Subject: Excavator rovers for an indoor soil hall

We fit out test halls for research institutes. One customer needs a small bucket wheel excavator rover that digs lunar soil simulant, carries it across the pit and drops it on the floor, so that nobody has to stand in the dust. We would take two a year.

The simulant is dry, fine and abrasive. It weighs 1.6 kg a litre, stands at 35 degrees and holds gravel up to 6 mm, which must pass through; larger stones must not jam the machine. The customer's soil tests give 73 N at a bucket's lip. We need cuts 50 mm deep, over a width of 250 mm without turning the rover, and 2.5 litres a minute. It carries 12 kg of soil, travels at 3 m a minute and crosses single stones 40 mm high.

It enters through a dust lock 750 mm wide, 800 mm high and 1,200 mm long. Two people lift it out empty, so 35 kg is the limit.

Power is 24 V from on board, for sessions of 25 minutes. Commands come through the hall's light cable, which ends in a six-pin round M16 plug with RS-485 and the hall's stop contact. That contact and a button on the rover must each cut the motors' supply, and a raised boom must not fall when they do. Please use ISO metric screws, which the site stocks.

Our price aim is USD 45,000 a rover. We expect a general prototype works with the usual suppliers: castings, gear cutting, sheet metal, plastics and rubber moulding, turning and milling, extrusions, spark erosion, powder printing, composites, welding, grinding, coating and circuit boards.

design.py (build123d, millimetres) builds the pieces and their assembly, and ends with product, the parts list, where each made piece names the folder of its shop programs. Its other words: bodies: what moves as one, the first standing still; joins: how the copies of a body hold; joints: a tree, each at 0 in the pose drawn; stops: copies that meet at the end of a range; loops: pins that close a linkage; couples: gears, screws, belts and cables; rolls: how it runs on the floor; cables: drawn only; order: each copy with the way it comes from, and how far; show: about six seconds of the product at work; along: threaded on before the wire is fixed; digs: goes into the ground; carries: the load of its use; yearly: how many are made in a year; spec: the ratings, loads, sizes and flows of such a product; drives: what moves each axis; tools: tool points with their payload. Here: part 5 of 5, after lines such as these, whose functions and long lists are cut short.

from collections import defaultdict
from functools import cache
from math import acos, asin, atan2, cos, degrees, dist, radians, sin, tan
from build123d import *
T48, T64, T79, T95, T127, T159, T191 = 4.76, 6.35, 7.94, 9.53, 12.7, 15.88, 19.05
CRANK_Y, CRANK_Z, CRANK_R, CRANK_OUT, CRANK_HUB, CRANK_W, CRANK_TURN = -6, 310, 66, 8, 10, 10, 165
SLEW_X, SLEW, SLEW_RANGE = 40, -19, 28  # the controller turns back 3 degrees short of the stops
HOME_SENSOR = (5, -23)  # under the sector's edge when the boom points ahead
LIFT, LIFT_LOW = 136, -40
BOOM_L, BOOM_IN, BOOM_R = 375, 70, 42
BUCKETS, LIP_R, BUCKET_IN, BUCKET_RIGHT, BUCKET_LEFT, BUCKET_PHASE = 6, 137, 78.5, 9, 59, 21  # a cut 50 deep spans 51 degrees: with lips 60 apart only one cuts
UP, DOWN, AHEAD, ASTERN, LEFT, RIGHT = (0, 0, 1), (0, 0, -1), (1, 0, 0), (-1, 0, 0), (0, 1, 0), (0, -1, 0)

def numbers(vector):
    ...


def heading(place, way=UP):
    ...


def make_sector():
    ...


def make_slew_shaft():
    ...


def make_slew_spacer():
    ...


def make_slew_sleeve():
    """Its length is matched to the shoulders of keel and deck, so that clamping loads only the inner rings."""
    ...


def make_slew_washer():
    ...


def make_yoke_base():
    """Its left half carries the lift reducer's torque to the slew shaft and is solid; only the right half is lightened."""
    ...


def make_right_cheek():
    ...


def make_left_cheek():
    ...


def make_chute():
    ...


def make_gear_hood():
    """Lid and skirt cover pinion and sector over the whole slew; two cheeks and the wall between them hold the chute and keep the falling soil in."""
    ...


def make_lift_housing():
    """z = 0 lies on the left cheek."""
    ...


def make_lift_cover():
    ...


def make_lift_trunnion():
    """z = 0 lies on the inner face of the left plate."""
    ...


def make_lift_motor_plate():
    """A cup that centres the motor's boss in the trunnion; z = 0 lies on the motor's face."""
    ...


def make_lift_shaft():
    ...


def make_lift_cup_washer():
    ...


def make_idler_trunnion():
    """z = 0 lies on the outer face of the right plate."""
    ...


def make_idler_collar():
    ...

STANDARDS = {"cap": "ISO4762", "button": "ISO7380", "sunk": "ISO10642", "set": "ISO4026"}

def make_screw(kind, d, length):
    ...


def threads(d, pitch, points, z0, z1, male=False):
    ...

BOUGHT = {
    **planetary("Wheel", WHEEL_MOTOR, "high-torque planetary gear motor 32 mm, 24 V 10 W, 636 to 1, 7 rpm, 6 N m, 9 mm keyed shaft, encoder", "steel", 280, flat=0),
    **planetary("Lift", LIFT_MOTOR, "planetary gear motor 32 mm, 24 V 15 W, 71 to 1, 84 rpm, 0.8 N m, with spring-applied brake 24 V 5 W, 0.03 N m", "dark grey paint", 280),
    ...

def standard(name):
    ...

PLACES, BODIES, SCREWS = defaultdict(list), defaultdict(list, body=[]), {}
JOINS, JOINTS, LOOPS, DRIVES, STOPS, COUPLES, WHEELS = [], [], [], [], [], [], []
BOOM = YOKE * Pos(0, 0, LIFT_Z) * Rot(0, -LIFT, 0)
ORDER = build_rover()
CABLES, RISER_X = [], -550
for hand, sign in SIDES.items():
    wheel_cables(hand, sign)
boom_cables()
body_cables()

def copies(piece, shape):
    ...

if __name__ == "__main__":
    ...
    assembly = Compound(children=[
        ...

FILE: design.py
        *copies("Set screw M3x4", make_screw("set", 3, 4)),  # Set screw M3x4
        *copies("Set screw M5x8", make_screw("set", 5, 8)),  # Set screw M5x8
        *copies("Lift trunnion", make_lift_trunnion()),  # Lift trunnion
        *copies("Lift motor plate", make_lift_motor_plate()),  # Lift motor plate
        *copies("Lift motor", standard("Lift motor")),  # Lift motor
        *copies("Lift motor shaft", standard("Lift motor shaft")),  # Lift motor shaft
        *copies("Lift shaft", make_lift_shaft()),  # Lift shaft
        *copies("Bearing 6700 inner", standard("Bearing 6700 inner")),  # Bearing 6700 inner
        *copies("Bearing 6700 outer", standard("Bearing 6700 outer")),  # Bearing 6700 outer
        *copies("Tie mount", standard("Tie mount")),  # Tie mount
        *copies("Idler trunnion", make_idler_trunnion()),  # Idler trunnion
        *copies("Encoder ring", standard("Encoder ring")),  # Encoder ring
        *copies("Right cheek", make_right_cheek()),  # Right cheek
        *copies("Bearing 6902 inner", standard("Bearing 6902 inner")),  # Bearing 6902 inner
        *copies("Bearing 6902 outer", standard("Bearing 6902 outer")),  # Bearing 6902 outer
        *copies("Encoder head", standard("Encoder head")),  # Encoder head
        *copies("Idler collar", make_idler_collar()),  # Idler collar
        *copies("Trunnion nut", standard("Trunnion nut")),  # Trunnion nut
        *copies("Left cheek", make_left_cheek()),  # Left cheek
        *copies("Lift housing", make_lift_housing()),  # Lift housing
        *copies("Lift flexspline", standard("Lift flexspline")),  # Lift flexspline
        *copies("Lift cup washer", make_lift_cup_washer()),  # Lift cup washer
        *copies("Cap screw M5x16", make_screw("cap", 5, 16)),  # Cap screw M5x16
        *copies("Lift wave generator", standard("Lift wave generator")),  # Lift wave generator
        *copies("Set screw M3x6", make_screw("set", 3, 6)),  # Set screw M3x6
        *copies("Lift circular spline", standard("Lift circular spline")),  # Lift circular spline
        *copies("Lift cover", make_lift_cover()),  # Lift cover
        *copies("Yoke base", make_yoke_base()),  # Yoke base
        *copies("Slew shaft", make_slew_shaft()),  # Slew shaft
        *copies("Sector", make_sector()),  # Sector
        *copies("Cap screw M4x20", make_screw("cap", 4, 20)),  # Cap screw M4x20
        *copies("Gear hood", make_gear_hood()),  # Gear hood
        *copies("Chute", make_chute()),  # Chute
        *copies("Cap screw M5x20", make_screw("cap", 5, 20)),  # Cap screw M5x20
        *copies("Slew spacer", make_slew_spacer()),  # Slew spacer
        *copies("Slew sleeve", make_slew_sleeve()),  # Slew sleeve
        *copies("Slew washer", make_slew_washer()),  # Slew washer
        *copies("Cap screw M6x16", make_screw("cap", 6, 16)),  # Cap screw M6x16
        *copies("Straight plug", standard("Straight plug")),  # Straight plug
        *copies("Dig plug", standard("Dig plug")),  # Dig plug
        *copies("Lift plug", standard("Lift plug")),  # Lift plug
        *copies("Auger plug", standard("Auger plug")),  # Auger plug
    ])

BARE, BLACK, WHITE = "aluminium", "black anodised aluminium", "#e4e4e0 paint"
MADE = {  # material, finish: pieces
    ("aluminium 6061-T6", BARE): "Cross bar, Hub cap, Wheel hub, Axle, Bearing spacer, Seal sleeve, Right bracket, Left bracket, Right rocker, Left rocker, Right end block, Left end block, Drop block, Bogie cheek, Bogie, "
                                 "Pivot plate, Pivot housing, Cross tube, Keel, Rib, Deck, Pilot tube, Slew spacer, Slew sleeve, Slew washer, Yoke base, Right cheek, Left cheek, Lift housing, Lift cover, Lift motor plate, Idler collar, "
                                 "Left plate, Right plate, Middle plate, Root wall, Stay, Hopper wall, End wall, Tip plate, Auger tube, Dig housing, Dig motor tube, Dig hub, Dig hub cap, "
                                 "Journal cup, Door lug, Door link, Link spacer",
    ("aluminium 6061-T6", BLACK): "Side frame, Short leg, Long leg, Loader tube",
    ("aluminium 7075-T6", BARE): "Stub shaft, Slew shaft, Idler trunnion, Lift trunnion",
    ("aluminium 5052-H32", WHITE): "Side panel, Roof, Rear panel, Tail panel",
    ("aluminium 5052-H32", BARE): "Floor, Tray, Door, Door channel, Door rib, Drum, Drum cover, Chute, Lid, Guard, Trough",
    ("aluminium 5052-H32", BLACK): "Bulkhead, Bin side, Bin front, Bin rear, Loader bridge, Carrier, Bucket side, Bucket back, Tie ring",
    ("stainless steel 303", "stainless steel"): "Bogie pin, Lift shaft, Auger shaft, Loader shaft, Auger coupling",
    ("stainless steel 304", "stainless steel"): "Slide, Soil ring, Fence, Grille, Lift cup washer, Dig cup washer",
    ("steel C45", "blackened steel"): "Pinion, Sector, Door crank",
    ("PA12", "grey plastic"): "Auger flight, Loader flight, Intake flight, Spider",
    ("PA12", "black plastic"): "Gear hood, Loader foot, Loader head",
    ("rubber NBR", "black rubber"): "Tread",
    ("rubber NR", "black rubber"): "Ring skirt, Wiper, Lap strip",
    ("felt", "grey felt"): "Felt ring, Auger felt, Journal felt",
    ("FR4", "green plastic"): "Drive board, Tool board, Control board",
}
PIECES = {name: {"folder": name.lower().replace(" ", "_"), "material": material, "finish": finish} for (material, finish), names in MADE.items() for name in names.split(", ")}
PIECES["Deck"]["threads"] = threads(8, 1, [HOME_SENSOR], 0, T95)
PIECES |= {name: entry for name, (_, entry) in BOUGHT.items()}
PIECES |= {name: {"bought": f"{STANDARDS[kind]} M{d}x{length}", "finish": "stainless steel" if kind == "button" else "blackened steel"} for name, (kind, d, length) in SCREWS.items()}

DIGGING = -35 - LIFT  # the lips cut 36 deep
LIP = PLACES["Bucket back"][0]
LOADS = [{"on": "Bucket back-1", "newtons": 73, "at": numbers((LIP * Pos(3, 0, 0)).position), "way": heading(LIP, AHEAD)},  # the wheel's rated torque on one lip
         {"joint": "bucket wheel", "newton_metres": 10}, {"joint": "lift", "newton_metres": 52},
         {"joint": "right rocker", "newton_metres": 31}, {"joint": "right bogie", "newton_metres": 11}]  # on their stops, with the bin full and one wheel carrying


def running(angle):
    return {"bucket wheel": 2 * angle, "auger": 6 * BUCKETS * angle, "loader": 6 * BUCKETS * angle}


product = {
    "name": "Lunar bucket wheel excavator rover",
    "yearly": 2,
    "pieces": PIECES,
    "bodies": dict(BODIES),
    "joins": JOINS,
    "joints": JOINTS,
    "loops": LOOPS,
    "stops": STOPS,
    "couples": COUPLES,
    "drives": DRIVES,
    "carries": [{"on": ["Door-1", "Door-2"], "newtons": 120}],  # a full bin
    "rolls": {"along": [1, 0, 0], "wheels": WHEELS},
    "tools": [{"on": "Carrier-1", "at": numbers((BOOM * Pos(BOOM_L, 0, 0)).position), "payload_kg": 1}],
    "digs": [copy for copy in BODIES["bucket wheel"] if copy.startswith(("Bucket back", "Bucket side"))],
    # Rails: the battery (24 V, 20 A) feeds the control board through the main switch, and is charged through its own socket and protection board. The logic has a 2 A fuse of its own; each board makes its own 5 V, 1 A.
    # The motor rail (24 V, 20 A) runs through a 20 A fuse and two relays in series to four boards; with every bridge at its limit they draw 17.5 A or less. The stop button and the tether's remote stop cut both coils and the precharge.
    # The boards' capacitors fill through 22 ohms before the second relay closes, and the controller reads both contacts before it starts.
    # Drive boards 1 and 2: the left and the right wheel motors with their encoders, limited at 0.55 A (8 N m); one 4 mm cable each, from an M8 plug on the axle through floor or tail grommet.
    # Tool board 1: auger (2.5 A, on a bridge of 0.2 ohm), bucket wheel with encoder (5 A, on a bridge of 0.05 ohm), lift (1.15 A) and its brake (0.2 A), which shuts without power; 4 mm cables, through GX plugs of 5 A on the bin's front wall, and the bulkhead.
    # Tool board 2: loader (2.5 A), slew (1.15 A) and doors (0.55 A, 10 N m) with their encoders, 4 mm cables through the bulkhead; one channel is spare.
    # Control board: boom angle encoder (5 V, 3 mm, M8 plug), home sensors of slew and doors (24 V, 3 mm), stop button (4 mm), tether with RS-485 (4 mm), bus to each of the four boards (3 mm).
    "cables": CABLES,
    "order": ORDER,
    "show": [{"move": {"slew": -SLEW, "lift": -70}, "seconds": 0.7},
             {"move": {"lift": DIGGING, **running(45)}, "seconds": 0.8},
             {"move": {"roll": 60, **running(135)}, "seconds": 1.2, "steady": True},
             {"move": {"lift": DIGGING + 15, **running(150)}, "seconds": 0.3},
             {"move": {"slew": -SLEW + 20, **running(165)}, "seconds": 0.4},
             {"move": {"lift": DIGGING, **running(225)}, "seconds": 0.8},
             {"move": {"lift": -70, "slew": -SLEW}, "seconds": 0.6},
             {"move": {"door crank": CRANK_TURN}, "seconds": 0.7},
             {"move": {"roll": -400}, "seconds": 0.8},
             {"move": {"door crank": 0, "slew": 0, "lift": 0}, "seconds": 0.7}],
    "spec": {"grams": 27000, "volts": 24, "loads": LOADS},
}
